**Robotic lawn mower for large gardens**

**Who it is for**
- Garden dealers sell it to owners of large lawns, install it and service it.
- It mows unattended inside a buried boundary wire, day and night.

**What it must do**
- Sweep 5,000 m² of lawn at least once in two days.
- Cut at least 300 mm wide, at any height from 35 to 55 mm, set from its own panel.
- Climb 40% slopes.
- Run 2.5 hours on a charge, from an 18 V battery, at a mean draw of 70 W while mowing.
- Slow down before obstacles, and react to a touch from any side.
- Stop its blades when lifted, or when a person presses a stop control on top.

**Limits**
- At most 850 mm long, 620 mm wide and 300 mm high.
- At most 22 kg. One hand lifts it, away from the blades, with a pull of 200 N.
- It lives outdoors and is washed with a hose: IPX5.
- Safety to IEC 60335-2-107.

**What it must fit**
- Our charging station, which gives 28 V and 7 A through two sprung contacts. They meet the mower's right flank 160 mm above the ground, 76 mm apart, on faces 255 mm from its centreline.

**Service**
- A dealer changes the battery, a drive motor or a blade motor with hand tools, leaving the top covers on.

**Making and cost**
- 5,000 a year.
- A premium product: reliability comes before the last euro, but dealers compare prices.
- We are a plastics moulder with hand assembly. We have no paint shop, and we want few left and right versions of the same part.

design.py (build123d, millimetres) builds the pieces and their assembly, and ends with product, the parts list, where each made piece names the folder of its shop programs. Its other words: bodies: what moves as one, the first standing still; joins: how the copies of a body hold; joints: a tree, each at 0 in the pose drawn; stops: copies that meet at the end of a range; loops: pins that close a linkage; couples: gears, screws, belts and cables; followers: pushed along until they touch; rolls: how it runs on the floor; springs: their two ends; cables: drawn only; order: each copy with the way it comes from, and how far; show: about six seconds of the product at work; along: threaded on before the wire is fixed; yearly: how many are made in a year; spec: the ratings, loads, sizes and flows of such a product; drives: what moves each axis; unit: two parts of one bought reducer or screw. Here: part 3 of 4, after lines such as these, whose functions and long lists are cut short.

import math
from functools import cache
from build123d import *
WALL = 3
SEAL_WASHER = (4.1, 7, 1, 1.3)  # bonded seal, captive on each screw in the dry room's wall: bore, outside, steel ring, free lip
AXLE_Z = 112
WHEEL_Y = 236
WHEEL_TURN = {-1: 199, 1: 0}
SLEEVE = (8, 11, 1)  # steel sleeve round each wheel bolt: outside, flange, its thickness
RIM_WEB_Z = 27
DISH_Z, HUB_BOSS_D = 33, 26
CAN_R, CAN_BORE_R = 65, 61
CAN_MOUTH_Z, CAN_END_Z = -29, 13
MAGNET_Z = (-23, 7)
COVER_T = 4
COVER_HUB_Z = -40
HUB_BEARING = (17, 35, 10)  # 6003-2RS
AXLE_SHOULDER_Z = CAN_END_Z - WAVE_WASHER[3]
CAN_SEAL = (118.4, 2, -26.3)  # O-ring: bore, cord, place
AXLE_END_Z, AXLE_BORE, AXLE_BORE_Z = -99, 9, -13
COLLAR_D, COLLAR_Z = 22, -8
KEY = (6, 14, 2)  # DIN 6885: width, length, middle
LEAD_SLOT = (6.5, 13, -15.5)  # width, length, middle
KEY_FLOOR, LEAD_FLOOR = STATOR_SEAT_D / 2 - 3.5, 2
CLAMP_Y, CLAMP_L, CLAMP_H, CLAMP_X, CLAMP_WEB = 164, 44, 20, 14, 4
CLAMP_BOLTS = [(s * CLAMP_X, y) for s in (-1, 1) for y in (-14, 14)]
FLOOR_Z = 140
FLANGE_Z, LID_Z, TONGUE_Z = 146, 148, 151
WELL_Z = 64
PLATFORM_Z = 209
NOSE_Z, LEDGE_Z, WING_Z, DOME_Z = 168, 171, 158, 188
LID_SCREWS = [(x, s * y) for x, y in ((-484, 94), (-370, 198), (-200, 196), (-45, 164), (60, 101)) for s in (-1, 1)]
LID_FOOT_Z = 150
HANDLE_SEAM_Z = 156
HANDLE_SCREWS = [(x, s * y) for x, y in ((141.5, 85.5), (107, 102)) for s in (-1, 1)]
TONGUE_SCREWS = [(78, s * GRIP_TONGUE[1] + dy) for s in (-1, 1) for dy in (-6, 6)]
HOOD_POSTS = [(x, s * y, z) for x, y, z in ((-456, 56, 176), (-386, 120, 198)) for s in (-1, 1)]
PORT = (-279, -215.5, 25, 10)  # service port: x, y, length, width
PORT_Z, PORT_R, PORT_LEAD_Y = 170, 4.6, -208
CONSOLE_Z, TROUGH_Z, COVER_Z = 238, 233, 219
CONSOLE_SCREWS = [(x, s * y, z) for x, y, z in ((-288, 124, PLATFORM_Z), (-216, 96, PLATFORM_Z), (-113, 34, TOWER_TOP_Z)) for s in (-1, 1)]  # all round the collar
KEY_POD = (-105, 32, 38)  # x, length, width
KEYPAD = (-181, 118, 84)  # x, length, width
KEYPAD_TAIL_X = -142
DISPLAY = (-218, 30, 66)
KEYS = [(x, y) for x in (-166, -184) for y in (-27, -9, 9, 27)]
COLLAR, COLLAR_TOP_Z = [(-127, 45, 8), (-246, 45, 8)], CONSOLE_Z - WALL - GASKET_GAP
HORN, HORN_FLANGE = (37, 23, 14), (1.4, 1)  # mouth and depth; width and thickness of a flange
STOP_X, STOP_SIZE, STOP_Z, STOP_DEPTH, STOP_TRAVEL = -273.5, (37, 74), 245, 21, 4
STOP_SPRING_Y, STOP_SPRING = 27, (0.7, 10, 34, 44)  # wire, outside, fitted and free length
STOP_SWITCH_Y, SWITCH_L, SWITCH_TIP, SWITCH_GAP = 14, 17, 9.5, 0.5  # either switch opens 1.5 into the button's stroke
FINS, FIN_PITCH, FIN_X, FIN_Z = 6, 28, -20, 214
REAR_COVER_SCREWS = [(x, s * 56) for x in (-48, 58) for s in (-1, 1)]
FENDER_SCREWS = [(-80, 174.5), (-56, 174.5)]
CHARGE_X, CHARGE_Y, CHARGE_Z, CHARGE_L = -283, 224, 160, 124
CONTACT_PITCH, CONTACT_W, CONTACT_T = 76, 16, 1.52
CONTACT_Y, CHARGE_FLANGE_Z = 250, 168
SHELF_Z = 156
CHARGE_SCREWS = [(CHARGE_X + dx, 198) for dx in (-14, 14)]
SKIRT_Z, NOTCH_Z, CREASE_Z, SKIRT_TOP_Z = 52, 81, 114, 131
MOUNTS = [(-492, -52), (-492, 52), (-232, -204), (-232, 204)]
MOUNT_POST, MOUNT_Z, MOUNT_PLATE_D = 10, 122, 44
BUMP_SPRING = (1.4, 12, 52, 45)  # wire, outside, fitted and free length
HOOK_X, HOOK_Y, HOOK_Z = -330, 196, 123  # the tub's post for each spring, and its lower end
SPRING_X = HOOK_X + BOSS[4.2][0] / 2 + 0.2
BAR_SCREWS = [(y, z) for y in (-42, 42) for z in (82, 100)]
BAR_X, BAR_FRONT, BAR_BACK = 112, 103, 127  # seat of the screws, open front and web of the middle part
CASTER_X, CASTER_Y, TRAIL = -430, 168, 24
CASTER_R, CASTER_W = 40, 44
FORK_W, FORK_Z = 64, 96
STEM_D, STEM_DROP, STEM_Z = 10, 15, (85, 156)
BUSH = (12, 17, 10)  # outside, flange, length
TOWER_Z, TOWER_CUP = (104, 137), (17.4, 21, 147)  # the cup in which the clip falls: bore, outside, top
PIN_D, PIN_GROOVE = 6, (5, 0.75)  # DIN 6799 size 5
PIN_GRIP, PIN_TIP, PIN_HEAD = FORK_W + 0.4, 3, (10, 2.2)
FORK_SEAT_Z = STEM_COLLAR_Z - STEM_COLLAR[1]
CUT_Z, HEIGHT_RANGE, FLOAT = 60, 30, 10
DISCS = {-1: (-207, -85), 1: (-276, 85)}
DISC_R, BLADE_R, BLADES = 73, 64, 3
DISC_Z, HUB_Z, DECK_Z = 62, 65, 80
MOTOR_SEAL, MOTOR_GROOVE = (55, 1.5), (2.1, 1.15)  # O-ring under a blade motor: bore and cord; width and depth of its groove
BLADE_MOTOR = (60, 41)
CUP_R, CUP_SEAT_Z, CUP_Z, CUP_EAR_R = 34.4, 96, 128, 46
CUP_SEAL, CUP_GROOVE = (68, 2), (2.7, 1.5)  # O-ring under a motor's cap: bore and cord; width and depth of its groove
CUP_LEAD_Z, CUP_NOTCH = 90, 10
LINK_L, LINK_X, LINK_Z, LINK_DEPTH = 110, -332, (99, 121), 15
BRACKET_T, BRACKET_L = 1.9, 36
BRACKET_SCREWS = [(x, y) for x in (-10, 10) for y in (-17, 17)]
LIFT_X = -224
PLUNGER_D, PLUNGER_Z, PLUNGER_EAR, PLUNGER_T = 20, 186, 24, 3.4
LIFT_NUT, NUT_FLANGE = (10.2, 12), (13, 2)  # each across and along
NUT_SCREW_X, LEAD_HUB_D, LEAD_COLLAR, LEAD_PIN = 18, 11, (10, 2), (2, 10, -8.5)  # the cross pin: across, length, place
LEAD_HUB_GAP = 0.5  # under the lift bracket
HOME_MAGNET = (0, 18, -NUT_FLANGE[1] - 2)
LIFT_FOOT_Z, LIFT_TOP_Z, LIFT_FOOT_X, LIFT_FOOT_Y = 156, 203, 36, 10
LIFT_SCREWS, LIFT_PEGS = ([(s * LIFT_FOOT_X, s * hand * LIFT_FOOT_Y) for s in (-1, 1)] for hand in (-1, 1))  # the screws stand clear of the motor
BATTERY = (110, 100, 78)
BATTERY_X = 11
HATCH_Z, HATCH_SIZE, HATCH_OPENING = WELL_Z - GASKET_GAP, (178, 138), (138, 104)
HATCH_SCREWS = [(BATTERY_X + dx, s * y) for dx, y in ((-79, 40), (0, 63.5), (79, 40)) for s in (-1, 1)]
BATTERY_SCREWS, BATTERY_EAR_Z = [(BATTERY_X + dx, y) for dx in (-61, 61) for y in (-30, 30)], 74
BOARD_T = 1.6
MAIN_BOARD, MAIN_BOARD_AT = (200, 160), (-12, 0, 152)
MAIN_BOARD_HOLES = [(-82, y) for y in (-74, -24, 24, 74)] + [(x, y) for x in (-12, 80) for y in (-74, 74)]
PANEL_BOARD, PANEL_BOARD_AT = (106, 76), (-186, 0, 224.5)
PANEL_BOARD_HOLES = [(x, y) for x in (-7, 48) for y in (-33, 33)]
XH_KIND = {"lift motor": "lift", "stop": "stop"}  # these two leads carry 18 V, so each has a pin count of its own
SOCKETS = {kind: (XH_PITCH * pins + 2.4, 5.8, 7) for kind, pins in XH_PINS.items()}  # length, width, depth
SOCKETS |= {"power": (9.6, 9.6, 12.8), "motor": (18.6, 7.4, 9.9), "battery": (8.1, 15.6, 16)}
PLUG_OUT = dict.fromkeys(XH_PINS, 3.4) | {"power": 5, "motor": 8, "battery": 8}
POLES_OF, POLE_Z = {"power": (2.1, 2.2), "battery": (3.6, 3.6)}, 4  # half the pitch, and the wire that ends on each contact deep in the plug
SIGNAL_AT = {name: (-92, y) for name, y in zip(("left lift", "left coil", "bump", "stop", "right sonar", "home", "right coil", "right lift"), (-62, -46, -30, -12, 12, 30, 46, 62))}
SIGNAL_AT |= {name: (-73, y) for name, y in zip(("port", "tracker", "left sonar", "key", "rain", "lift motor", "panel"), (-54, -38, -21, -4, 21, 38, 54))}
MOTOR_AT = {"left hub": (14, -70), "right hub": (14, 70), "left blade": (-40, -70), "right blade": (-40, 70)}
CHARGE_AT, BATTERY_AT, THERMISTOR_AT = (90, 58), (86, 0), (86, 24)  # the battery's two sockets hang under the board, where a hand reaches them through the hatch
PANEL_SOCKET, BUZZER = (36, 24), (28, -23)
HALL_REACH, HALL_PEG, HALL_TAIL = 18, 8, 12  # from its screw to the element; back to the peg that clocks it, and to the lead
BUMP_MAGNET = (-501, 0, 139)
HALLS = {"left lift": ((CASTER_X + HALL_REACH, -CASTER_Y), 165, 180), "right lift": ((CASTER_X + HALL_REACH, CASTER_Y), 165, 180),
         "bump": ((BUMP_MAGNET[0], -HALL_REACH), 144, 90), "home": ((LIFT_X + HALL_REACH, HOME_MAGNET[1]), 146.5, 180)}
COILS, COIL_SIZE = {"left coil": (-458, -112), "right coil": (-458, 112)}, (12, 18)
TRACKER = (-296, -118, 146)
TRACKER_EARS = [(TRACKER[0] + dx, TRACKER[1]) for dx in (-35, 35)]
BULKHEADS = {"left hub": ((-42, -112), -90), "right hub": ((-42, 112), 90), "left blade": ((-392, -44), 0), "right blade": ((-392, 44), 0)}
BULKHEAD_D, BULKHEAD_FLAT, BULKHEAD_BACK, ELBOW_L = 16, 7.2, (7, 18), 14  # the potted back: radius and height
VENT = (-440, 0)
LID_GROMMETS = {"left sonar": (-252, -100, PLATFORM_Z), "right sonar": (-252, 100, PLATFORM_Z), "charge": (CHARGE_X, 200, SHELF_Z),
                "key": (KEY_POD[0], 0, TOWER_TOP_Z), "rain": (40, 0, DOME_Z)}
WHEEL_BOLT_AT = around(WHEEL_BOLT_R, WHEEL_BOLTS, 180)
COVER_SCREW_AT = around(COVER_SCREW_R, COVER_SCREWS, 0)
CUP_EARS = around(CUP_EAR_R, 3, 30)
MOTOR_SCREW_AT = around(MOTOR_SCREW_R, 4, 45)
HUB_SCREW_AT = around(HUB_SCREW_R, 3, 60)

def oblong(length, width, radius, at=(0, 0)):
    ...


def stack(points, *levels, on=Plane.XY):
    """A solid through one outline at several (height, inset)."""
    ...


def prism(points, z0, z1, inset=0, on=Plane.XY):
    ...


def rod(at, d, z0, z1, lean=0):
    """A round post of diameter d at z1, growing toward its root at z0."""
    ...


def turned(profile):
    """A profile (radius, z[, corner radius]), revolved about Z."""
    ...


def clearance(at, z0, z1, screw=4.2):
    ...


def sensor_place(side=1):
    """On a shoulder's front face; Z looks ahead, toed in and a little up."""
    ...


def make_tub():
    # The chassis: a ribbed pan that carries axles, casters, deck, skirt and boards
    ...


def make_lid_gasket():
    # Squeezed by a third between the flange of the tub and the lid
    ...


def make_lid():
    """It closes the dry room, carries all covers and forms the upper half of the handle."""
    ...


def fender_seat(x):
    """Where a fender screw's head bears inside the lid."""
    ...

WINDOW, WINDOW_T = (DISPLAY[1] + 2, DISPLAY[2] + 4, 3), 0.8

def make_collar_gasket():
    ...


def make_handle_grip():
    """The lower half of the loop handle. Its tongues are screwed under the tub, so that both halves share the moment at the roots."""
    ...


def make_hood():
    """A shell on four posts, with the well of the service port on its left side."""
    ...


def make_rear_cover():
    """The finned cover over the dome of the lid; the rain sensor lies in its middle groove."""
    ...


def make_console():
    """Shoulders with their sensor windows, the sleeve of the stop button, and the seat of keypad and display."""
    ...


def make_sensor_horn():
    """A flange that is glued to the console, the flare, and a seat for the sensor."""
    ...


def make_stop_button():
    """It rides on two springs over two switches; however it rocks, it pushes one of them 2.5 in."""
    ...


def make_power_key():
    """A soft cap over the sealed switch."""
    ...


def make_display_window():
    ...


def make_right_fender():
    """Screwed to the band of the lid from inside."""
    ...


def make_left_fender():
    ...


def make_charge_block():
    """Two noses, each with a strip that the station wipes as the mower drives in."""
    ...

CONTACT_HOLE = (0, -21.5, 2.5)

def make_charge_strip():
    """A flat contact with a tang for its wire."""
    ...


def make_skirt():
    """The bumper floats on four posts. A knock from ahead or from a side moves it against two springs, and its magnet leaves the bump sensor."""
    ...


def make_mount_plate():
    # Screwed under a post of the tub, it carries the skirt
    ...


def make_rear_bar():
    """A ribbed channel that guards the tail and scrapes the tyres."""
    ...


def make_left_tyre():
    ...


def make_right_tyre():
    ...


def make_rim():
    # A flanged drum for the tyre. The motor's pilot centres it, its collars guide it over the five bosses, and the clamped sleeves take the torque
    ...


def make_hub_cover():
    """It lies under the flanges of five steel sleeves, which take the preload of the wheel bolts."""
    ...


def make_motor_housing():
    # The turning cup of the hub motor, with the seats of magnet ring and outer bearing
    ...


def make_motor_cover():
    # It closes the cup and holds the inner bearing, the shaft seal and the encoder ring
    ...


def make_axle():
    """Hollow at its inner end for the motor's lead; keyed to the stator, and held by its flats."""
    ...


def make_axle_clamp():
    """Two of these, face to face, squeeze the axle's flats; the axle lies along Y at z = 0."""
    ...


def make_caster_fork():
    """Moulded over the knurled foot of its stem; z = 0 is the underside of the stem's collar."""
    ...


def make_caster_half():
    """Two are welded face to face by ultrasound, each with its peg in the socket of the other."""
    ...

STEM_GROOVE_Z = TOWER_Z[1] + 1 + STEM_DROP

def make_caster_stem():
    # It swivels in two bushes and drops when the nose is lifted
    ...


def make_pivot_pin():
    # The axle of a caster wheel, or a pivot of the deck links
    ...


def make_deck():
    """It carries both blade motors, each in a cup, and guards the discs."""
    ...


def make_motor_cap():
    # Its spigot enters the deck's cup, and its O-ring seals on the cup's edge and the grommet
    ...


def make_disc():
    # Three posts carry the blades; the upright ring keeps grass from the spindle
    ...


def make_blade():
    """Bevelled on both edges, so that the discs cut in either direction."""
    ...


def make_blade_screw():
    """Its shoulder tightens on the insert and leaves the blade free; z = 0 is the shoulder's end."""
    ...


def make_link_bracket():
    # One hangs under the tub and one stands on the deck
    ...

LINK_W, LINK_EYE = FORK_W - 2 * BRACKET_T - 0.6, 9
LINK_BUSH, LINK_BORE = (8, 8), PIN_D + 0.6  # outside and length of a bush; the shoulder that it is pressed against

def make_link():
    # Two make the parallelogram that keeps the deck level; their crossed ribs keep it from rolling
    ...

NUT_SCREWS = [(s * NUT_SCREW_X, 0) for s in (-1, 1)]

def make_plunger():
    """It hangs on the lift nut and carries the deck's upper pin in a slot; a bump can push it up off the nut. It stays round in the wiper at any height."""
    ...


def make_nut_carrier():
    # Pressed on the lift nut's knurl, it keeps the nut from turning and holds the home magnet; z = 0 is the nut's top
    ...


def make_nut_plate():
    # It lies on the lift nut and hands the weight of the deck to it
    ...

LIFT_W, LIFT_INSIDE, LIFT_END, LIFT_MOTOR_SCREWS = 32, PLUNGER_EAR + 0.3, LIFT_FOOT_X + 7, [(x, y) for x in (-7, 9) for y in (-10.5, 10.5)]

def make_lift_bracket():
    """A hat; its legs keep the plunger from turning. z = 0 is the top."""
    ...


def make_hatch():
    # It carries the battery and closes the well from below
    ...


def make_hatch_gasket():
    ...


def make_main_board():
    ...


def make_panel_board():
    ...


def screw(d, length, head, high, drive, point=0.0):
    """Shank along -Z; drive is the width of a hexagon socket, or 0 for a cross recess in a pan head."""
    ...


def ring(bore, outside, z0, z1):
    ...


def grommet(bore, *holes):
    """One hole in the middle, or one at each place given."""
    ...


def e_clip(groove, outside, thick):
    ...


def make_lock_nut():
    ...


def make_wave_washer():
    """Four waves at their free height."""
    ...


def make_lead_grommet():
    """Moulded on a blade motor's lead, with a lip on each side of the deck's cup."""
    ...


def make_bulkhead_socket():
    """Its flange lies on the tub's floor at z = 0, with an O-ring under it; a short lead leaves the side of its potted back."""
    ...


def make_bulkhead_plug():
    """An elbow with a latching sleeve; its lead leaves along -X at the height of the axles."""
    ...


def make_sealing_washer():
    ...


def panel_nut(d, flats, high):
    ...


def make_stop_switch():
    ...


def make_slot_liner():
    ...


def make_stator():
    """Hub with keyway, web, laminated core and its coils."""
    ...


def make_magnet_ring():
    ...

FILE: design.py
def make_key():
    with BuildPart() as key:
        with BuildSketch():
            SlotOverall(KEY[1] - 0.1, KEY[0])
        extrude(amount=KEY[0])
    return key.part

def make_blade_motor():
    d, high = BLADE_MOTOR
    with BuildPart() as motor:
        add(turned([(4.05, 0), (d / 2, 0), (d / 2, 8), (d / 2 - 0.5, 8), (d / 2 - 0.5, high - 6), (d / 2, high - 6), (d / 2, high, 2), (0, high), (0, high - 4), (4.05, high - 4)]))
        add([rod(at, 4, -1, 7) for at in MOTOR_SCREW_AT], mode=Mode.SUBTRACT)
    return motor.part


def make_blade_spindle():
    seat = HUB_Z - DECK_Z
    with BuildPart() as spindle:
        add(turned([(0, seat - 2.8), (5.5, seat - 2.8), (6, seat - 2.3), (6, seat), (17, seat), (17, seat + 10), (9, seat + 12), (9, -0.1), (4, -0.1), (4, BLADE_MOTOR[1] - 4.1), (0, BLADE_MOTOR[1] - 4.1)]))
        add([rod(at, 4, seat - 1, seat + 9) for at in HUB_SCREW_AT], mode=Mode.SUBTRACT)
    return spindle.part


def make_lift_motor():
    with BuildPart() as motor:
        add(prism(oblong(38, 28, 3, (7, 0)), 0, 18))
        add(Plane((0, 4, 9), z_dir=(1, 0, 0)) * rod((0, 0), 17.6, 25, 68))
        add([rod((0, 0), 5.1, -1, 14)] + [rod(at, 3, -1, 6) for at in LIFT_MOTOR_SCREWS], mode=Mode.SUBTRACT)
    return motor.part


def cross_pin():
    """It goes through the lead screw's hub and the motor's shaft, and carries the deck."""
    d, length, z = LEAD_PIN
    return Plane((0, 0, z), z_dir=(0, 1, 0)) * rod((0, 0), d, -length / 2, length / 2)


def cross_hole():
    return Plane((0, 0, LEAD_PIN[2]), z_dir=(0, 1, 0)) * rod((0, 0), LEAD_PIN[0] - 0.02, -LEAD_HUB_D, LEAD_HUB_D)


def make_lift_shaft():
    with BuildPart() as shaft:
        add(rod((0, 0), 5, LEAD_PIN[2] - 4.5, 13.9))
        add(cross_hole(), mode=Mode.SUBTRACT)
    return shaft.part


def make_lift_nut():
    (d, length), (flange, thick) = LIFT_NUT, NUT_FLANGE
    with BuildPart() as nut:
        add([rod((0, 0), d, -length, 0), rod((0, 0), flange, -thick, 0)])
        Hole(4.02)
    return nut.part


def make_lead_screw():
    """A cross-drilled hub for the motor's shaft, the thread, and the collar that stops the nut at the lowest cut."""
    shoulder, (collar, thick) = PLUNGER_Z - LIFT_TOP_Z, LEAD_COLLAR
    top, end = -BRACKET_T - LEAD_HUB_GAP, shoulder - LIFT_NUT[1] - HEIGHT_RANGE
    with BuildPart() as spindle:
        add(turned([(0, end - thick), (collar / 2, end - thick, 0.5), (collar / 2, end), (4, end), (4, shoulder), (LEAD_HUB_D / 2, shoulder), (LEAD_HUB_D / 2, top), (0, top)]))
        add([rod((0, 0), 5.03, LEAD_PIN[2] - 5, 0), cross_hole()], mode=Mode.SUBTRACT)
    return spindle.part


def make_battery():
    (length, width, high), ear = BATTERY, BATTERY_EAR_Z - WELL_Z - 1
    with BuildPart() as pack:
        add(prism(oblong(length, width, 5), 0, high))
        add(prism(oblong(length + 22, width - 24, 5), ear, ear + WALL))
        add([clearance((x - BATTERY_X, y), 0, 20) for x, y in BATTERY_SCREWS], mode=Mode.SUBTRACT)
    return pack.part


def make_keypad():
    x, length, width = KEYPAD
    with BuildPart() as pad:
        add(prism(oblong(length, width, 5, (x, 0)), 0, 0.8))
        add(prism(oblong(*WINDOW, (DISPLAY[0], 0)), -1, 2, -0.1), mode=Mode.SUBTRACT)
        add([stack(oblong(11, 12, 3, at), (0.7, 0), (1.4, 0.7)) for at in KEYS])
    return pad.part


def make_hall_sensor():
    tip = HALL_REACH + 3
    with BuildPart() as sensor:
        add(prism(oblong(tip + HALL_TAIL, 8, 1.5, ((tip - HALL_TAIL) / 2, 0)), 0, 3))
        with Locations((0, 0), (-HALL_PEG, 0)):
            Hole(1.6)
    return sensor.part


def make_tracker():
    with BuildPart() as tracker:
        add([prism(oblong(60, 40, 4), 0, 14), prism(oblong(79, 12, 5), 0, 2.5)])
        add([clearance((x, 0), -1, 4, 2.9) for x in (-35, 35)], mode=Mode.SUBTRACT)
    return tracker.part


def make_rain_sensor():
    with BuildPart() as sensor:
        add(prism(oblong(26, 9, 4), 0, 3))
        add([rod((x, 0), 4, 2, 7) for x in (-7, 7)])
    return sensor.part


def make_service_port():
    """A flat foot over the lead's hole; the rubber cap fills the well and slopes with the hood."""
    _, _, length, width = PORT
    with BuildPart() as port:
        add(prism(oblong(length, width, PORT_R), 0, 24, 0.8))
        split(bisect_by=Plane((0, 0, 12), z_dir=(0, -0.8, 0.6)), keep=Keep.BOTTOM)
        add(prism(oblong(length - 8, 13, 3, (0, 4.5)), 0, 3))
    return port.part


def make_socket(kind):
    length, width, depth = SOCKETS[kind]
    with BuildPart() as socket:
        add(prism(oblong(length, width, 0), 0, depth))
        add(plug_nose(kind, depth + 1), mode=Mode.SUBTRACT)
    return socket.part


def plug_nose(kind, top, tight=0):
    """One corner is cut off, so that the plug goes in one way only."""
    a, b = (size / 2 - 0.8 + tight for size in SOCKETS[kind][:2])
    return prism([(a, b - 1, 0), (a - 1, b, 0), (-a, b, 0), (-a, -b, 0), (a, -b, 0)], 2, top)


def make_plug(kind):
    length, width, depth = SOCKETS[kind]
    with BuildPart() as plug:
        add([plug_nose(kind, depth + 1, 0.02), prism(oblong(length - 0.6, width - 0.6, 0.5), depth + 0.2, depth + PLUG_OUT[kind])])
        if kind in POLES_OF:
            aside, wire = POLES_OF[kind]
            add([rod((0, s * aside), wire + 0.4, POLE_Z, depth + PLUG_OUT[kind] + 1) for s in (-1, 1)], mode=Mode.SUBTRACT)
    return plug.part


def spring_tube(wire, outside, fitted, _):
    return ring(outside - 2 * wire, outside, 0, fitted)


# ================================================================ where each copy stands
COPIES = []  # name, label, body, place
SIDES = {-1: "left", 1: "right"}
FLIP, UP, DOWN = Rot(180, 0, 0), [0, 0, 1], [0, 0, -1]
TWIN_PITCH = {"charge": 1.8, "key": 1.4}  # from the middle of a grommet to each of its two wires


def stand(piece, label, body, *spots):
    for spot in spots:
        COPIES.append((f"{piece}-{len(places(piece)) + 1}", label, body, spot))


def places(piece):
    return [spot for name, _, _, spot in COPIES if name.rpartition("-")[0] == piece]


def named(piece, label=None):
    return [name for name, mark, _, _ in COPIES if name.rpartition("-")[0] == piece and label in (None, mark)]


def one(piece, label=None):
    return named(piece, label)[0]


def heads_down(points, z):
    return [Pos(x, y, z) * FLIP for x, y, *_ in points]


def heads_up(points, z):
    return [Pos(x, y, z) for x, y, *_ in points]


def sealed_screws(label, spots, kind="Housing screw"):
    for spot in spots:
        for piece in ("Sealing washer", kind):
            stand(piece, label, "frame", spot * Pos(0, 0, SEAL_WASHER[2]))


for piece in ("Tub", "Lid", "Handle grip", "Hood", "Rear cover", "Console", "Left fender", "Right fender", "Charge block", "Rear bar", "Hatch"):
    stand(piece, "", "frame", Pos())
stand("Lid gasket", "", "frame", Pos(0, 0, FLANGE_Z))
stand("Skirt", "", "skirt", Pos())

for s, side in SIDES.items():
    hub, wheel = Pos(0, s * WHEEL_Y, AXLE_Z) * Rot(-90 * s, 0, 0), f"{side} wheel"
    still, turning = hub * Rot(0, 0, 90 + 90 * s), hub * Rot(0, 0, WHEEL_TURN[s])
    for piece in ("Axle", "Stator", "Encoder head", "Lead seal", "Slot liner"):
        stand(piece, side, "frame", still)
    stand("Key", side, "frame", still * Plane((0, KEY_FLOOR, KEY[2]), x_dir=(0, 0, 1), z_dir=(0, 1, 0)).location)
    for piece in ("Motor housing", "Motor cover", "Magnet ring", "Encoder ring", "Rim", "Hub cover", f"{side.title()} tyre"):
        stand(piece, side, wheel, turning)
    for label, z in (("cover", MAGNET_Z[0] - HUB_BEARING[2]), ("housing", CAN_END_Z)):
        stand("Bearing inner", f"{side} {label}", "frame", still * Pos(0, 0, z))
        stand("Bearing outer", f"{side} {label}", wheel, turning * Pos(0, 0, z))
    stand("Wave washer", side, "frame", still * Pos(0, 0, AXLE_SHOULDER_Z))
    stand("Shaft seal", side, wheel, turning * Pos(0, 0, COVER_HUB_Z))
    stand("Cover O-ring", side, wheel, turning * Pos(0, 0, CAN_SEAL[2]))
    stand("M4 screw", side, wheel, *(turning * spot for spot in heads_down(COVER_SCREW_AT, CAN_MOUTH_Z - COVER_T)))
    for piece in ("Wheel sleeve", "Wheel bolt"):
        stand(piece, side, wheel, *(turning * spot for spot in heads_up(WHEEL_BOLT_AT, DISH_Z)))
    clamp = Pos(0, s * CLAMP_Y, AXLE_Z)
    stand("Axle clamp", f"{side} upper", "frame", clamp)
    stand("Axle clamp", f"{side} lower", "frame", clamp * FLIP)
    stand("Clamp bolt", side, "frame", *(clamp * spot for spot in heads_down(CLAMP_BOLTS, -CLAMP_H)))
    stand("M5 insert", "tub", "frame", *(clamp * spot for spot in heads_down(CLAMP_BOLTS, CLAMP_H)))

    stem, caster = Pos(CASTER_X, s * CASTER_Y), f"{side} caster"
    roller = stem * Pos(TRAIL, 0, CASTER_R) * Rot(-90, 0, 0)
    stand("Caster fork", side, caster, stem * Pos(0, 0, FORK_SEAT_Z))
    stand("Caster stem", side, caster, stem)
    stand("Caster half", side, f"{side} roller", roller, roller * Rot(0, 180, 0))
    stand("Pivot pin", side, caster, roller * Pos(0, 0, FORK_W / 2 + 0.1))
    stand("Pin clip", side, caster, roller * Pos(0, 0, FORK_W / 2 - PIN_GRIP - 0.62) * Rot(0, 0, 90))
    stand("Stem clip", side, caster, stem * Pos(0, 0, STEM_GROOVE_Z + 0.02))
    stand("Caster magnet", side, caster, stem * Pos(0, 0, STEM_Z[1]))
    stand("Stem bush", "lower", "frame", stem * Pos(0, 0, TOWER_Z[0]))
    stand("Stem bush", "upper", "frame", stem * Pos(0, 0, TOWER_Z[1]) * FLIP)
    stand("Stem cap", side, "frame", stem * Pos(0, 0, FLOOR_Z + WALL))

    spindle, disc = Pos(*DISCS[s]), f"{side} disc"
    stand("Blade motor", side, "deck", spindle * Pos(0, 0, DECK_Z))
    stand("Blade spindle", side, disc, spindle * Pos(0, 0, DECK_Z))
    stand("Motor O-ring", side, "deck", spindle * Pos(0, 0, DECK_Z - MOTOR_GROOVE[1] / 2))
    stand("Motor cap", side, "deck", spindle * Pos(0, 0, CUP_SEAT_Z))
    stand("Cap O-ring", side, "deck", spindle * Pos(0, 0, CUP_SEAT_Z + CUP_GROOVE[1] / 2))
    stand("Grommet", side, "deck", spindle)
    stand("Motor screw", side, "deck", *(spindle * spot for spot in heads_down(MOTOR_SCREW_AT, DECK_Z - WALL)))
    stand("Housing screw", f"{side} cap", "deck", *(spindle * spot for spot in heads_up(CUP_EARS, CUP_SEAT_Z + WALL)))
    stand("Disc", side, disc, spindle)
    stand("Motor screw", disc, disc, *(spindle * spot for spot in heads_down(HUB_SCREW_AT, DISC_Z)))
    for k in range(BLADES):
        pivot = spindle * Rot(0, 0, 360 * k / BLADES) * Pos(BLADE_R, 0, CUT_Z)
        stand("M4 insert", side, disc, pivot * Pos(0, 0, 1.2) * FLIP)
        stand("Blade screw", side, disc, pivot * Pos(0, 0, 1.2) * FLIP)
        stand("Blade", side, f"{side} blade {k + 1}", pivot * Pos(0, 0, -0.15))

    stand("Sensor horn", side, "frame", sensor_place(s).location)
    stand("Sonar", side, "frame", sensor_place(s).location * Pos(0, 0, -HORN[2]))
    stand("Charge strip", "", "frame", Pos(CHARGE_X + s * CONTACT_PITCH / 2, CONTACT_Y, CHARGE_Z - CONTACT_T / 2))
    stand("Stop spring", "", "frame", Pos(STOP_X, s * STOP_SPRING_Y, PLATFORM_Z))
    switch = Pos(STOP_X, s * STOP_SWITCH_Y, PLATFORM_Z)
    stand("Stop switch", side, "frame", switch)
    stand("Switch plunger", side, f"{side} switch", switch)
    stand("Switch nut", "stop", "frame", switch * Pos(0, 0, -WALL) * FLIP)
    stand("Bump spring", "", "frame", Pos(SPRING_X, s * HOOK_Y, SKIRT_TOP_Z - WALL / 2) * Rot(0, 90, 0))
    for piece in ("Hook washer", "Housing screw"):
        stand(piece, "hook", "frame", Pos(HOOK_X, s * HOOK_Y, HOOK_Z - 1) * FLIP)
    sealed_screws("fender", [Pos(x, s * y, fender_seat(x)) * FLIP for x, y in FENDER_SCREWS], "Long screw")

DECK_PIVOT_X = LINK_X + LINK_L
stand("Deck", "", "deck", Pos())
stand("Link bracket", "tub", "frame", Pos(LINK_X, 0, FLOOR_Z) * FLIP)
stand("Link bracket", "deck", "deck", Pos(DECK_PIVOT_X, 0, DECK_Z))
stand("Housing screw", "bracket", "frame", *heads_down([(LINK_X + x, y) for x, y in BRACKET_SCREWS], FLOOR_Z - BRACKET_T))
stand("Bracket screw", "", "deck", *heads_down([(DECK_PIVOT_X + x, y) for x, y in BRACKET_SCREWS], DECK_Z - WALL))
stand("Lock nut", "", "deck", *heads_up([(DECK_PIVOT_X + x, y) for x, y in BRACKET_SCREWS], DECK_Z + BRACKET_T))
for level, z in zip(("lower", "upper"), LINK_Z):
    stand("Link", level, f"{level} link", Pos(LINK_X, 0, z))
    for body, x in (("frame", LINK_X), ("deck", DECK_PIVOT_X)):
        eye = Pos(x, 0, z) * Rot(-90, 0, 0)
        for s, side in SIDES.items():
            stand("Link bush", f"{level} {side}", f"{level} link", Pos(x, s * LINK_W / 2, z) * Rot(90 * s, 0, 0))
        stand("Pivot pin", f"{body} {level}", body, eye * Pos(0, 0, FORK_W / 2 + 0.1))
        stand("Pin clip", f"{body} {level}", body, eye * Pos(0, 0, FORK_W / 2 - PIN_GRIP - 0.62) * Rot(0, 0, 180 * (body == "deck")))

lift = Pos(LIFT_X, 0, LIFT_TOP_Z)
stand("Plunger", "", "plunger", Pos(LIFT_X, 0))
stand("Lift nut", "", "nut", Pos(LIFT_X, 0, PLUNGER_Z))
stand("Nut plate", "", "plunger", Pos(LIFT_X, 0, PLUNGER_Z))
stand("Small screw", "nut", "plunger", *heads_up([(LIFT_X + x, y) for x, y in NUT_SCREWS], PLUNGER_Z + BRACKET_T))
stand("Nut carrier", "", "nut", Pos(LIFT_X, 0, PLUNGER_Z))
stand("Home magnet", "", "nut", Pos(LIFT_X, 0, PLUNGER_Z) * Pos(*HOME_MAGNET))
stand("Lift bracket", "", "frame", lift)
stand("Lift motor", "", "frame", lift)
stand("Lift shaft", "", "lead screw", lift)
stand("Lead screw", "", "lead screw", lift)
stand("Cross pin", "", "lead screw", lift)
stand("M3 screw", "", "frame", *(lift * spot for spot in heads_down(LIFT_MOTOR_SCREWS, -BRACKET_T)))
stand("Housing screw", "lift", "frame", *heads_up([(LIFT_X + x, y) for x, y in LIFT_SCREWS], LIFT_FOOT_Z + BRACKET_T))
stand("Wiper", "", "frame", Pos(LIFT_X, 0, FLOOR_Z - 2))

stand("Mount plate", "", "frame", *heads_up(MOUNTS, MOUNT_Z - BRACKET_T))
stand("Housing screw", "mount", "frame", *heads_down(MOUNTS, MOUNT_Z - BRACKET_T))
stand("Magnet", "bump", "skirt", Pos(*BUMP_MAGNET) * Pos(0, 0, -3))
stand("Housing screw", "bar", "frame", *(Pos(BAR_X + WALL, y, z) * Rot(0, 90, 0) for y, z in BAR_SCREWS))

sealed_screws("lid", heads_down(LID_SCREWS, LID_FOOT_Z - WALL))
stand("Housing screw", "grip", "frame", *heads_down(HANDLE_SCREWS, HANDLE_SEAM_Z - WALL), *heads_down(TONGUE_SCREWS, FLOOR_Z - WALL))
sealed_screws("hood", [Pos(x, y, z - WALL) * FLIP for x, y, z in HOOD_POSTS])
sealed_screws("console", [Pos(x, y, z - WALL) * FLIP for x, y, z in CONSOLE_SCREWS])
sealed_screws("rear cover", heads_down(REAR_COVER_SCREWS, DOME_Z - WALL))
stand("Housing screw", "charge", "frame", *heads_up(CHARGE_SCREWS, CHARGE_FLANGE_Z + WALL + 0.05))
stand("Long screw", "hatch", "frame", *heads_down(HATCH_SCREWS, HATCH_Z - WALL))
stand("Housing screw", "battery", "frame", *heads_up(BATTERY_SCREWS, BATTERY_EAR_Z + WALL))
stand("Battery", "", "frame", Pos(BATTERY_X, 0, WELL_Z + 1))
stand("Hatch gasket", "", "frame", Pos(BATTERY_X, 0, HATCH_Z))
stand("Collar gasket", "", "frame", Pos((COLLAR[0][0] + COLLAR[1][0]) / 2, 0, COLLAR_TOP_Z))
stand("Stop button", "", "stop button", Pos(STOP_X, 0, STOP_Z))
stand("Keypad", "", "frame", Pos(0, 0, CONSOLE_Z - 0.8))
stand("Display window", "", "frame", Pos(DISPLAY[0], 0, CONSOLE_Z - 0.8))
stand("Display", "", "frame", Pos(DISPLAY[0], 0, PANEL_BOARD_AT[2] + BOARD_T))
stand("Power key", "", "frame", Pos(KEY_POD[0], 0, CONSOLE_Z - 1))
stand("Power switch", "", "frame", Pos(KEY_POD[0], 0, CONSOLE_Z - 1))
stand("Switch nut", "key", "frame", Pos(KEY_POD[0], 0, CONSOLE_Z - 1 - WALL) * FLIP)
stand("Rain sensor", "", "frame", Pos(*LID_GROMMETS["rain"][:2], FIN_Z - 10))
stand("Service port", "", "frame", Pos(*PORT[:2], SHELF_Z))
stand("Tracker", "", "frame", Pos(*TRACKER))
stand("Small screw", "tracker", "frame", *heads_up(TRACKER_EARS, TRACKER[2] + 2.5))
stand("Loop coil", "", "frame", *heads_up(COILS.values(), FLOOR_Z + WALL))
stand("Vent", "", "frame", Pos(*VENT, FLOOR_Z + WALL))
for name, (at, turn) in BULKHEADS.items():
    spot = Pos(*at, FLOOR_Z + WALL) * Rot(0, 0, turn)
    stand("Bulkhead socket", name, "frame", spot)
    stand("Bulkhead nut", name, "frame", spot * Pos(0, 0, -WALL) * FLIP)
    stand("Bulkhead plug", name, "frame", spot)
for name, at in LID_GROMMETS.items():
    stand(f"{name.title()} grommet" if name in TWIN_PITCH else "Small grommet", "", "frame", Pos(*at))
HALL_AT = {name: Pos(*at, z) * Rot(0, 0, turn) for name, (at, z, turn) in HALLS.items()}
for spot in HALL_AT.values():
    stand("Hall sensor", "", "frame", spot)
    stand("Small screw", "sensor", "frame", spot * Pos(0, 0, 3))

board_top = Pos(*MAIN_BOARD_AT) * Pos(0, 0, BOARD_T)
stand("Main board", "", "frame", Pos(*MAIN_BOARD_AT))
stand("Small screw", "main", "frame", *(board_top * Pos(*at) for at in MAIN_BOARD_HOLES))
stand("Panel board", "", "frame", Pos(*PANEL_BOARD_AT))
stand("Small screw", "panel", "frame", *(Pos(*PANEL_BOARD_AT) * Pos(*at) * FLIP for at in PANEL_BOARD_HOLES))
PLUGS = {name: (XH_KIND.get(name, "signal"), board_top * Pos(*at) * Rot(0, 0, 90)) for name, at in SIGNAL_AT.items()}
PLUGS |= {"charge": ("power", board_top * Pos(*CHARGE_AT)), "battery": ("battery", Pos(*MAIN_BOARD_AT) * Pos(*BATTERY_AT) * FLIP)}
PLUGS |= {name: ("motor", board_top * Pos(x, y, SOCKETS["motor"][1] / 2) * Rot(math.copysign(90, -y), 0, 0)) for name, (x, y) in MOTOR_AT.items()}
PLUGS["thermistor"] = ("signal", Pos(*MAIN_BOARD_AT) * Pos(*THERMISTOR_AT) * Rot(0, 0, 90) * FLIP)
PLUGS["display"] = ("signal", Pos(*PANEL_BOARD_AT) * Pos(*PANEL_SOCKET) * FLIP)
for name, (kind, spot) in PLUGS.items():
    for part in ("socket", "plug"):
        stand(f"{kind.title()} {part}", name, "frame", spot)

if __name__ == "__main__":
    # Seals, bushes and grommets have their free sizes; a heat-set insert has that of its hole, without its knurl
    shaft_seal = turned([(8.2, 3.6), (8.2, 2.6), (10.5, 1), (10.5, 0), (14.15, 0), (14.15, 5), (12.6, 5), (12.6, 1.8), (11, 1.8)])
    bush = turned([(5.02, -1), (BUSH[1] / 2, -1), (BUSH[1] / 2, 0), (BUSH[0] / 2 + 0.04, 0), (BUSH[0] / 2 + 0.04, BUSH[2] - 1.4), (BUSH[0] / 2 - 0.3, BUSH[2] - 1), (5.02, BUSH[2] - 1)])
    shapes = {
        "Housing screw": screw(4.2, 13, 8, 3.5, 0, 3.4), "Small screw": screw(2.9, 9.5, 5.5, 2.4, 0, 2.3), "M3 screw": screw(3, 6, 5.6, 2.4, 0),
        "Long screw": screw(4.2, 16, 8, 3.5, 0, 3.4), "Cross pin": cross_pin(), "M4 screw": screw(4, 10, 7, 4, 3), "Motor screw": screw(4, 8, 8, 3.1, 0), "Bracket screw": screw(4, 12, 8, 3.1, 0),
        "Wheel bolt": screw(5, 14, 8.5, 5, 4), "Clamp bolt": screw(5, 50, 8.5, 5, 4), "Lock nut": make_lock_nut(), "Switch nut": panel_nut(12, 14, 2.5),
        "Wheel sleeve": ring(5.3, SLEEVE[0], RIM_WEB_Z - DISH_Z, 0) + ring(5.3, SLEEVE[1], -SLEEVE[2], 0), "Wave washer": make_wave_washer(), "Hook washer": ring(4.3, 12, -1, 0),
        "Bulkhead socket": make_bulkhead_socket(), "Bulkhead plug": make_bulkhead_plug(), "Bulkhead nut": panel_nut(BULKHEAD_D, 19, 3),
        "Stop switch": make_stop_switch(), "Switch plunger": rod((0, 0), 6, -3, SWITCH_TIP), "Caster magnet": rod((0, 0), 10, 0, 5),
        "Sealing washer": make_sealing_washer(), "Lead seal": ring(4.5, AXLE_BORE + 0.9, AXLE_END_Z, AXLE_END_Z + 8), "Slot liner": make_slot_liner(),
        "M4 insert": ring(4, 5, -6, 0), "M5 insert": ring(5, 6, -10, 0), "Pin clip": e_clip(5, 11, 0.7), "Stem clip": e_clip(8, 16, 1),
        "Bearing inner": ring(17, 22.8, 0, 10), "Bearing outer": ring(22.9, 35, 0, 10), "Shaft seal": shaft_seal, "Grommet": make_lead_grommet(), "Small grommet": grommet(2.3), "Stem bush": bush,
        "Charge grommet": grommet(2, *((s * TWIN_PITCH["charge"], 0) for s in SIDES)), "Key grommet": grommet(1.1, *((0, s * TWIN_PITCH["key"]) for s in SIDES)),
        "Link bush": ring(PIN_D + 0.06, LINK_BUSH[0] + 0.08, 0, LINK_BUSH[1]), "Motor O-ring": Solid.make_torus(sum(MOTOR_SEAL) / 2, MOTOR_SEAL[1] / 2), "Home magnet": rod((0, 0), 6, 0, 2),
        "Cover O-ring": Solid.make_torus(CAN_BORE_R - 0.8, 1), "Cap O-ring": Solid.make_torus(sum(CUP_SEAL) / 2, CUP_SEAL[1] / 2), "Magnet": rod((0, 0), 6, 0, 3),
        "Stator": make_stator(), "Magnet ring": make_magnet_ring(), "Key": make_key(), "Encoder ring": ring(44.1, 52, MAGNET_Z[0] - 7, MAGNET_Z[0] - 0.5),
        "Encoder head": prism(oblong(16, 10, 1, (0, -23.5)), MAGNET_Z[0] + 0.5, COLLAR_Z), "Blade motor": make_blade_motor(), "Blade spindle": make_blade_spindle(),
        "Lift motor": make_lift_motor(), "Lift shaft": make_lift_shaft(), "Lead screw": make_lead_screw(), "Lift nut": make_lift_nut(),
        "Wiper": turned([(9.7, 0), (11, 0), (11.5, 0.8), (13.3, 0.8), (13.3, 4), (10.6, 4), (10.6, 1.6), (9.7, 1)]),
        "Stem cap": turned([(10.25, 0), (11.9, 0), (11.9, 5), (10, 20.4, 2), (0, 20.4), (0, 19), (8.7, 19), (10.25, 5)]),
        "Vent": turned([(1.5, -5), (4.2, -5), (5.4, -3.4), (5.4, -3), (4.95, -3), (4.95, 0), (7, 0), (7, 3, 1), (0, 3), (0, 2.5), (1.5, 2.5)]),
        "Bump spring": spring_tube(*BUMP_SPRING), "Stop spring": spring_tube(*STOP_SPRING), "Battery": make_battery(), "Keypad": make_keypad(),
        "Display": prism(oblong(DISPLAY[1] + 4, DISPLAY[2] + 4, 1), 0, 8), "Sonar": rod((0, 0), 15.9, -10, 0), "Loop coil": rod((0, 0), COIL_SIZE[0], 0, COIL_SIZE[1]),
        "Power switch": turned([(0, -12), (6, -12), (6, 0), (7.5, 0), (7.5, 1), (4.5, 1), (4.5, 2.3), (0, 2.3)]), "Rain sensor": make_rain_sensor(),
        "Service port": make_service_port(), "Tracker": make_tracker(), "Hall sensor": make_hall_sensor(),
        **{f"{kind.title()} socket": make_socket(kind) for kind in SOCKETS}, **{f"{kind.title()} plug": make_plug(kind) for kind in SOCKETS},
        "Tub": make_tub(), "Lid": make_lid(), "Lid gasket": make_lid_gasket(), "Collar gasket": make_collar_gasket(),
        "Handle grip": make_handle_grip(), "Hood": make_hood(), "Rear cover": make_rear_cover(), "Console": make_console(),
        "Sensor horn": make_sensor_horn(), "Stop button": make_stop_button(), "Power key": make_power_key(), "Display window": make_display_window(),
        "Left fender": make_left_fender(), "Right fender": make_right_fender(), "Charge block": make_charge_block(), "Charge strip": make_charge_strip(),
        "Skirt": make_skirt(), "Mount plate": make_mount_plate(), "Rear bar": make_rear_bar(), "Left tyre": make_left_tyre(),
        "Right tyre": make_right_tyre(), "Rim": make_rim(), "Hub cover": make_hub_cover(), "Motor housing": make_motor_housing(),
        "Motor cover": make_motor_cover(), "Axle": make_axle(), "Axle clamp": make_axle_clamp(), "Caster fork": make_caster_fork(),
        "Caster half": make_caster_half(), "Caster stem": make_caster_stem(), "Pivot pin": make_pivot_pin(), "Deck": make_deck(),
        "Motor cap": make_motor_cap(), "Disc": make_disc(), "Blade": make_blade(), "Blade screw": make_blade_screw(),
        "Link bracket": make_link_bracket(), "Link": make_link(), "Plunger": make_plunger(), "Nut plate": make_nut_plate(), "Nut carrier": make_nut_carrier(),
        "Lift bracket": make_lift_bracket(), "Hatch": make_hatch(), "Hatch gasket": make_hatch_gasket(), "Main board": make_main_board(),
        "Panel board": make_panel_board(),
    }
    assembly = Compound(children=[
        *[place * shapes["Tub"] for place in places("Tub")],  # Tub
        *[place * shapes["Lid"] for place in places("Lid")],  # Lid
        *[place * shapes["Lid gasket"] for place in places("Lid gasket")],  # Lid gasket
        *[place * shapes["Collar gasket"] for place in places("Collar gasket")],  # Collar gasket
        *[place * shapes["Handle grip"] for place in places("Handle grip")],  # Handle grip
        *[place * shapes["Hood"] for place in places("Hood")],  # Hood
        *[place * shapes["Rear cover"] for place in places("Rear cover")],  # Rear cover
        *[place * shapes["Console"] for place in places("Console")],  # Console
        *[place * shapes["Sensor horn"] for place in places("Sensor horn")],  # Sensor horn

        *[place * shapes["Stop button"] for place in places("Stop button")],  # Stop button
        *[place * shapes["Power key"] for place in places("Power key")],  # Power key
        *[place * shapes["Display window"] for place in places("Display window")],  # Display window
        *[place * shapes["Left fender"] for place in places("Left fender")],  # Left fender
        *[place * shapes["Right fender"] for place in places("Right fender")],  # Right fender
        *[place * shapes["Charge block"] for place in places("Charge block")],  # Charge block
        *[place * shapes["Charge strip"] for place in places("Charge strip")],  # Charge strip
        *[place * shapes["Skirt"] for place in places("Skirt")],  # Skirt
        *[place * shapes["Mount plate"] for place in places("Mount plate")],  # Mount plate
        *[place * shapes["Rear bar"] for place in places("Rear bar")],  # Rear bar
        *[place * shapes["Left tyre"] for place in places("Left tyre")],  # Left tyre
        *[place * shapes["Right tyre"] for place in places("Right tyre")],  # Right tyre
        *[place * shapes["Rim"] for place in places("Rim")],  # Rim
        *[place * shapes["Hub cover"] for place in places("Hub cover")],  # Hub cover
        *[place * shapes["Motor housing"] for place in places("Motor housing")],  # Motor housing
        *[place * shapes["Motor cover"] for place in places("Motor cover")],  # Motor cover
        *[place * shapes["Axle"] for place in places("Axle")],  # Axle
        *[place * shapes["Axle clamp"] for place in places("Axle clamp")],  # Axle clamp
        *[place * shapes["Caster fork"] for place in places("Caster fork")],  # Caster fork
        *[place * shapes["Caster half"] for place in places("Caster half")],  # Caster half
        *[place * shapes["Caster stem"] for place in places("Caster stem")],  # Caster stem
        *[place * shapes["Pivot pin"] for place in places("Pivot pin")],  # Pivot pin
        *[place * shapes["Deck"] for place in places("Deck")],  # Deck
        *[place * shapes["Motor cap"] for place in places("Motor cap")],  # Motor cap
        *[place * shapes["Disc"] for place in places("Disc")],  # Disc
        *[place * shapes["Blade"] for place in places("Blade")],  # Blade
        *[place * shapes["Blade screw"] for place in places("Blade screw")],  # Blade screw
        *[place * shapes["Link bracket"] for place in places("Link bracket")],  # Link bracket
        *[place * shapes["Link"] for place in places("Link")],  # Link
        *[place * shapes["Plunger"] for place in places("Plunger")],  # Plunger
        *[place * shapes["Nut plate"] for place in places("Nut plate")],  # Nut plate
        *[place * shapes["Nut carrier"] for place in places("Nut carrier")],  # Nut carrier
        *[place * shapes["Lift bracket"] for place in places("Lift bracket")],  # Lift bracket
        *[place * shapes["Hatch"] for place in places("Hatch")],  # Hatch
        *[place * shapes["Hatch gasket"] for place in places("Hatch gasket")],  # Hatch gasket
        *[place * shapes["Main board"] for place in places("Main board")],  # Main board
        *[place * shapes["Panel board"] for place in places("Panel board")],  # Panel board
        *[place * shapes["Bump spring"] for place in places("Bump spring")],  # Bump spring
        *[place * shapes["Stop spring"] for place in places("Stop spring")],  # Stop spring
        *[place * shapes["Housing screw"] for place in places("Housing screw")],  # Housing screw
        *[place * shapes["Long screw"] for place in places("Long screw")],  # Long screw
        *[place * shapes["Cross pin"] for place in places("Cross pin")],  # Cross pin
        *[place * shapes["Small screw"] for place in places("Small screw")],  # Small screw
        *[place * shapes["M3 screw"] for place in places("M3 screw")],  # M3 screw
        *[place * shapes["M4 screw"] for place in places("M4 screw")],  # M4 screw
        *[place * shapes["Motor screw"] for place in places("Motor screw")],  # Motor screw
        *[place * shapes["Bracket screw"] for place in places("Bracket screw")],  # Bracket screw
        *[place * shapes["Wheel bolt"] for place in places("Wheel bolt")],  # Wheel bolt
        *[place * shapes["Wheel sleeve"] for place in places("Wheel sleeve")],  # Wheel sleeve
        *[place * shapes["Clamp bolt"] for place in places("Clamp bolt")],  # Clamp bolt
        *[place * shapes["Lock nut"] for place in places("Lock nut")],  # Lock nut
        *[place * shapes["Pin clip"] for place in places("Pin clip")],  # Pin clip
        *[place * shapes["Stem clip"] for place in places("Stem clip")],  # Stem clip
        *[place * shapes["M4 insert"] for place in places("M4 insert")],  # M4 insert
        *[place * shapes["M5 insert"] for place in places("M5 insert")],  # M5 insert
        *[place * shapes["Magnet"] for place in places("Magnet")],  # Magnet
        *[place * shapes["Caster magnet"] for place in places("Caster magnet")],  # Caster magnet
        *[place * shapes["Home magnet"] for place in places("Home magnet")],  # Home magnet
        *[place * shapes["Cover O-ring"] for place in places("Cover O-ring")],  # Cover O-ring
        *[place * shapes["Cap O-ring"] for place in places("Cap O-ring")],  # Cap O-ring
        *[place * shapes["Motor O-ring"] for place in places("Motor O-ring")],  # Motor O-ring
        *[place * shapes["Bearing inner"] for place in places("Bearing inner")],  # Bearing inner
        *[place * shapes["Bearing outer"] for place in places("Bearing outer")],  # Bearing outer
        *[place * shapes["Wave washer"] for place in places("Wave washer")],  # Wave washer
        *[place * shapes["Stator"] for place in places("Stator")],  # Stator
        *[place * shapes["Magnet ring"] for place in places("Magnet ring")],  # Magnet ring
        *[place * shapes["Key"] for place in places("Key")],  # Key
        *[place * shapes["Encoder ring"] for place in places("Encoder ring")],  # Encoder ring
        *[place * shapes["Encoder head"] for place in places("Encoder head")],  # Encoder head
        *[place * shapes["Sealing washer"] for place in places("Sealing washer")],  # Sealing washer
        *[place * shapes["Hook washer"] for place in places("Hook washer")],  # Hook washer
        *[place * shapes["Lead seal"] for place in places("Lead seal")],  # Lead seal
        *[place * shapes["Slot liner"] for place in places("Slot liner")],  # Slot liner
        *[place * shapes["Shaft seal"] for place in places("Shaft seal")],  # Shaft seal
        *[place * shapes["Wiper"] for place in places("Wiper")],  # Wiper
        *[place * shapes["Blade motor"] for place in places("Blade motor")],  # Blade motor
        *[place * shapes["Blade spindle"] for place in places("Blade spindle")],  # Blade spindle
        *[place * shapes["Lift motor"] for place in places("Lift motor")],  # Lift motor
        *[place * shapes["Lift shaft"] for place in places("Lift shaft")],  # Lift shaft
        *[place * shapes["Lead screw"] for place in places("Lead screw")],  # Lead screw
        *[place * shapes["Lift nut"] for place in places("Lift nut")],  # Lift nut
        *[place * shapes["Link bush"] for place in places("Link bush")],  # Link bush
        *[place * shapes["Switch nut"] for place in places("Switch nut")],  # Switch nut
        *[place * shapes["Charge grommet"] for place in places("Charge grommet")],  # Charge grommet
        *[place * shapes["Key grommet"] for place in places("Key grommet")],  # Key grommet
        *[place * shapes["Stem bush"] for place in places("Stem bush")],  # Stem bush
        *[place * shapes["Stem cap"] for place in places("Stem cap")],  # Stem cap
        *[place * shapes["Grommet"] for place in places("Grommet")],  # Grommet
        *[place * shapes["Small grommet"] for place in places("Small grommet")],  # Small grommet
        *[place * shapes["Vent"] for place in places("Vent")],  # Vent
        *[place * shapes["Battery"] for place in places("Battery")],  # Battery
        *[place * shapes["Keypad"] for place in places("Keypad")],  # Keypad
        *[place * shapes["Display"] for place in places("Display")],  # Display
        *[place * shapes["Power switch"] for place in places("Power switch")],  # Power switch
        *[place * shapes["Stop switch"] for place in places("Stop switch")],  # Stop switch
        *[place * shapes["Switch plunger"] for place in places("Switch plunger")],  # Switch plunger
        *[place * shapes["Sonar"] for place in places("Sonar")],  # Sonar
        *[place * shapes["Loop coil"] for place in places("Loop coil")],  # Loop coil
        *[place * shapes["Rain sensor"] for place in places("Rain sensor")],  # Rain sensor
        *[place * shapes["Service port"] for place in places("Service port")],  # Service port
        *[place * shapes["Tracker"] for place in places("Tracker")],  # Tracker
        *[place * shapes["Hall sensor"] for place in places("Hall sensor")],  # Hall sensor
        *[place * shapes["Signal socket"] for place in places("Signal socket")],  # Signal socket
        *[place * shapes["Signal plug"] for place in places("Signal plug")],  # Signal plug
        *[place * shapes["Lift socket"] for place in places("Lift socket")],  # Lift socket
        *[place * shapes["Lift plug"] for place in places("Lift plug")],  # Lift plug
        *[place * shapes["Stop socket"] for place in places("Stop socket")],  # Stop socket
        *[place * shapes["Stop plug"] for place in places("Stop plug")],  # Stop plug
        *[place * shapes["Motor socket"] for place in places("Motor socket")],  # Motor socket
        *[place * shapes["Motor plug"] for place in places("Motor plug")],  # Motor plug
        *[place * shapes["Bulkhead socket"] for place in places("Bulkhead socket")],  # Bulkhead socket
        *[place * shapes["Bulkhead plug"] for place in places("Bulkhead plug")],  # Bulkhead plug
        *[place * shapes["Bulkhead nut"] for place in places("Bulkhead nut")],  # Bulkhead nut
        *[place * shapes["Power socket"] for place in places("Power socket")],  # Power socket
        *[place * shapes["Power plug"] for place in places("Power plug")],  # Power plug
        *[place * shapes["Battery socket"] for place in places("Battery socket")],  # Battery socket
        *[place * shapes["Battery plug"] for place in places("Battery plug")],  # Battery plug
    ])


# ================================================================ cables, order of assembly, product
def lead(d, finish, *corners):
    """A cable through rounded corners; a body's name among them says what carries the corners that follow."""
    body, points = "frame", []
    for corner in corners:
        if isinstance(corner, str):
            body = corner
        else:
            points.append((body, Vector(corner)))
    ways = [(b - a).normalized() for (_, a), (_, b) in zip(points, points[1:])]
    through = [(*points[0], ways[0])]
    for (body, corner), come, go in zip(points[1:], ways, ways[1:]):
        reach = 3.4 * d * math.tan(math.radians(come.get_angle(go)) / 2)
        through += [(body, corner - come * reach, come), (body, corner + go * reach, go)] if reach > 1.5 else [(body, corner, (come + go).normalized())]
    through.append((*points[-1], ways[-1]))
    return {"d": d, "finish": finish, "through": [[body, [round(v, 2) for v in at], [round(v, 3) for v in way]] for body, at, way in through]}


def plug_end(name, side=0):
    kind, spot = PLUGS[name]
    return tuple((spot * (Pos(0, side * POLES_OF[kind][0], POLE_Z) if side else Pos(0, 0, SOCKETS[kind][2] + PLUG_OUT[kind]))).position)


def signal(name, z, *corners, d=2.5):
    """From its plug up to the height z, and on through the corners."""
    x, y, _ = start = plug_end(name)
    return lead(d, "grey rubber", start, (x, y, z), *corners)


def twin(name, z, *corners):
    """Two single wires side by side, from their plug."""
    x, y, _ = start = plug_end(name)
    return [lead(1.2, colour, *(Vector(at) + (0, s * TWIN_PITCH["key"], 0) for at in (start, (x, y, z), *corners))) for colour, s in (("red rubber", 1), ("black rubber", -1))]


def hall_end(name):
    return [tuple((HALL_AT[name] * Pos(x, 0, 1.5)).position) for x in (-HALL_TAIL - 15, -HALL_TAIL)]


# Rails: VBAT 18 V (20 at most) from the pack through the 25 A fuse. VSYS, 18 V 2 A behind the power latch, which the key closes and the
# controller holds; from it 12 V 0.1 A for the gate drivers, 5 V 2 A from a step-down converter and 3.3 V 0.6 A. VMOT, VBAT behind the safety relay,
# precharged and measured, held to 25 A in all. 28 V 7 A from the charging strips through the 10 A fuse to a stand-alone charger, which reads the pack's thermistor.
# Hub motors: a gate driver and three half bridges each, 7 A peak; one cable carries phases, Hall sensors and encoder through the hollow axle.
# Blade motors: the same, 4.4 A rated and 7 A peak; phases and Hall sensors in a slack loop. All four brake by shorting their phases.
# Each motor's lead plugs into a sealed socket under the tub, from which a short lead goes to the main board.
# Lift motor: one H-bridge, 0.6 A, with its encoder's 5 V and pulse line. Lift, bump and home sensors, sonars, rain sensor, service port, tracker, panel board and the pack's
# thermistor: one round signal lead each; coils and power key: two wires each. Both stop switches are closed at rest and lie in series with the
# relay's coil, so the button, or a broken lead, cuts VMOT.
# The lid's leads are plugged in while it is held 120 above the tub, and the pack's while it lies on its hatch below.
cables = []
for s, side in SIDES.items():
    (x, y, z), ((gx, gy), _) = plug_end(f"{side} hub"), BULKHEADS[f"{side} hub"]
    slot_y, bight = s * (WHEEL_Y + LEAD_SLOT[2] + 1.5), gy - s * (ELBOW_L + 18)
    cables.append(lead(4.6, "black rubber", (x, y, z), (x, gy, z), (gx + BULKHEAD_BACK[0], gy, z)))
    cables.append(lead(4.6, "black rubber", (gx, gy - s * ELBOW_L, AXLE_Z), (gx, bight, AXLE_Z), (0, bight, AXLE_Z), (0, slot_y - s * 36, AXLE_Z), (0, slot_y, AXLE_Z - 1.6), (0, slot_y, AXLE_Z + 30)))
    (x, y, z), ((gx, gy), _), (mx, my) = plug_end(f"{side} blade"), BULKHEADS[f"{side} blade"], DISCS[s]
    cables.append(lead(4.6, "black rubber", (x, y, z), (x, s * 104, z), (-130, s * 104, z), (-200, s * 86, z), (-300, s * 86, z), (-350, gy, z), (gx + BULKHEAD_BACK[0], gy, z)))
    cables.append(lead(4.6, "black rubber", (gx - ELBOW_L, gy, AXLE_Z), (gx - 34, gy, AXLE_Z), (gx - 34, my, AXLE_Z - 4), "deck", (-335, my, CUP_LEAD_Z + 1), (mx - BLADE_MOTOR[0] / 2, my, CUP_LEAD_Z)))
    cables.append(signal(f"{side} lift", 174, (-140, s * 62, 174), (-300, s * 168, 168), (-350, s * 168, 166.5), *hall_end(f"{side} lift")[1:]))
    cx, cy = COILS[f"{side} coil"]
    cables += twin(f"{side} coil", 174, (-140, s * 46, 174), (-260, s * 70, 174), (-335, cy, 163), (-365, cy, 157), (cx + 6, cy, 157))
    gx, gy, _ = LID_GROMMETS[f"{side} sonar"]
    back = [tuple((sensor_place(s).location * Pos(0, 0, -HORN[2] - k)).position) for k in (30, 10)]
    cables.append(signal(f"{side} sonar", 186, (-135, plug_end(f"{side} sonar")[1], 186), (-135, s * 150, 188), (-200, s * 150, 190), (-200, gy, 192), (gx, gy, 192), (gx, gy, 228), *back))
    x, y, z = Vector(plug_end("stop")) + (0, s * 3, 0)
    switch = (STOP_X, s * STOP_SWITCH_Y)
    cables.append(lead(2.5, "grey rubber", (x, y, z), (x, y, 174), (-140, y, 174), (-170, s * 56, 181), (-310, s * 56, 181), (-310, switch[1], 181), (*switch, 181), (*switch, PLATFORM_Z - SWITCH_L)))
    colour, (x, y, z) = "red rubber" if s > 0 else "black rubber", plug_end("battery", s)
    loop, low = x + 16 - 2.5 * s, 92 + 6 * s
    cables.append(lead(POLES_OF["battery"][1], colour, (x, y, z), (x, y, low), (x, y - 22, low), (loop, y - 54, low), (loop, y - 54, y + 132), (loop, y - 26, y + 132), (BATTERY_X + BATTERY[0] / 2, y - 26, y + 132)))
    (x, y, z), (gx, gy, _), strip = plug_end("charge", s), LID_GROMMETS["charge"], CHARGE_X + s * CONTACT_PITCH / 2
    gx += TWIN_PITCH["charge"] * s
    cables.append(lead(POLES_OF["power"][1], colour, (x, y, z), (x, y, 181), (20, y + 18, 181), (-110, y + 18, 181), (gx, 118 + 3 * s, 178), (gx, 160, 154), (gx, 180, 145), (gx, gy, 145), (gx, gy, 165),
                       (gx + s * 12, 210, 164.5), (strip, 211, 162), (strip, CONTACT_Y + CONTACT_HOLE[1], 161.2)))
rain, key, panel = LID_GROMMETS["rain"], LID_GROMMETS["key"], plug_end("display")
cables += [
    signal("bump", 174, (-260, -30, 174), (-340, -30, 161), (-420, -24, 158), (-470, -52, 150), (BUMP_MAGNET[0], -52, 145.5), *hall_end("bump")[1:]),
    signal("home", 174, (-135, 30, 174), (-162, 18, 148), *hall_end("home")[1:]),
    signal("port", 180, (-130, -54, 180), (-220, -150, 176), (PORT[0], -156, 158), (PORT[0], -184, 145), (PORT[0], PORT_LEAD_Y, 145), (PORT[0], PORT_LEAD_Y, SHELF_Z)),
    signal("tracker", 180, (-130, -38, 180), (-220, -104, 168), (-240, -106, 155), (TRACKER[0] + 30, -106, 155)),
    *twin("key", 171, (-10, -4, 171), (-10, -4, 180), (key[0], 0, 180), (key[0], 0, CONSOLE_Z - 13)),
    signal("rain", 176, (-30, 21, 176), (-30, 62, 176), (rain[0], 62, 176), (rain[0], 0, 176), (rain[0], 0, FIN_Z - 10)),
    signal("lift motor", 177, (-112, 38, 177), (-138, 4, 186), (-138, 4, LIFT_TOP_Z + 9), (LIFT_X + 68, 4, LIFT_TOP_Z + 9), d=3.4),
    signal("panel", 178, (-44, 54, 178), (-44, 30, 181), (-112, 30, 183), (*panel[:2], 192), panel, d=3.4),
    signal("thermistor", 86, (90, 56, 86), (90, 56, 134), (90, 36, 134), (BATTERY_X + BATTERY[0] / 2, 36, 134)),
    lead(0.3, "amber plastic", (KEYPAD_TAIL_X, 0, CONSOLE_Z - 0.8), (KEYPAD_TAIL_X, 0, PANEL_BOARD_AT[2] + BOARD_T + 2)),
]


def put(copies, way=None, travel=30, **more):
    step = {"put": [copies] if isinstance(copies, str) else copies, **more}
    return step | {"from": list(way), "travel": travel} if way else step


def group(name, *steps):
    return {"group": name, "steps": list(steps)}


def wheel_steps(s):
    """The housing goes over the stator in a guided press, which holds it against the magnets' pull; both bearings slide onto the axle."""
    side, out, back = SIDES[s], [0, s, 0], [0, -s, 0]
    bearing = lambda label: named("Bearing inner", f"{side} {label}") + named("Bearing outer", f"{side} {label}")
    return [group(f"{side} cover", put(one("Motor cover", side)), put(bearing("cover"), out), put(one("Shaft seal", side), back), put(one("Encoder ring", side), out), put(one("Cover O-ring", side), out)),
            group(f"{side} housing", put(one("Motor housing", side)), put(bearing("housing"), back, 70), put(one("Magnet ring", side), back, 60)),
            group(f"{side} tyre", put(one("Rim", side)), put(one(f"{side.title()} tyre"), out, 90)),
            group(f"{side} wheel", put(one("Axle", side)), put(one("Key", side), UP), put(one("Slot liner", side), UP), put(one("Lead seal", side), back),
                  put(one("Stator", side), out, 60), put(one("Encoder head", side), back), put(f"@{side} cover", back, 100), put(one("Wave washer", side), out),
                  put(f"@{side} housing", out, 80), put(named("M4 screw", side), back), put(f"@{side} tyre", out, 90), put(one("Hub cover", side), out),
                  put(named("Wheel sleeve", side), out), put(named("Wheel bolt", side), out))]


def caster_steps(side):
    halves = named("Caster half", side)
    return [group(f"{side} roller", put(halves[0]), put(halves[1], [0, -1, 0])),
            group(f"{side} caster", put(one("Caster stem", side)), put(one("Caster fork", side), DOWN), put(f"@{side} roller", DOWN, 80),
                  put(one("Pivot pin", side), [0, 1, 0], 75), put(one("Pin clip", side), UP, 12))]


def cutter_steps(side):
    return [put(one("Motor O-ring", side), UP), put([one("Blade motor", side), one("Blade spindle", side)], UP), put(one("Grommet", side), UP), put(named("Motor screw", side), DOWN),
            put(f"@{side} cap", UP, 60), put(named("Housing screw", f"{side} cap"), UP), put(f"@{side} disc", DOWN), put(named("Motor screw", f"{side} disc"), DOWN)]


def pin_steps(body):
    way = {"path": [[0, 72, 0], [30, 0, 0], [0, 200, 0]]} if body == "deck" else {"way": [0, 1, 0], "travel": 72}
    return [step for level in ("upper", "lower") for step in (put(one("Pivot pin", f"{body} {level}"), **way), put(one("Pin clip", f"{body} {level}"), [1 if body == "deck" else -1, 0, 0], 12))]


heads = lambda label: named("Housing screw", label) + named("Long screw", label)
screws = lambda label, way: put(heads(label), way)
sealed = lambda label: [put(f"@sealed {copy}", DOWN) for copy in heads(label)]
pack = ("battery", "thermistor")
plugs = [name for name in PLUGS if name not in ("display", *pack)]
lid_grommets = named("Small grommet") + ["Charge grommet-1", "Key grommet-1"]
socket = lambda name, part="socket": one(f"{PLUGS[name][0].title()} {part}", name)
order = [
    *(group(f"sealed {copy}", put(copy), put(washer, UP, 20)) for label in ("lid", "hood", "console", "rear cover", "fender") for copy, washer in zip(heads(label), named("Sealing washer", label))),
    *wheel_steps(-1), *wheel_steps(1), *caster_steps("left"), *caster_steps("right"),
    *(group(f"{side} cap", put(one("Motor cap", side)), put(one("Cap O-ring", side), DOWN)) for side in SIDES.values()),
    *(group(f"{side} disc", put(one("Disc", side)), put(named("M4 insert", side), DOWN), put(named("Blade", side), DOWN), put(named("Blade screw", side), DOWN)) for side in SIDES.values()),
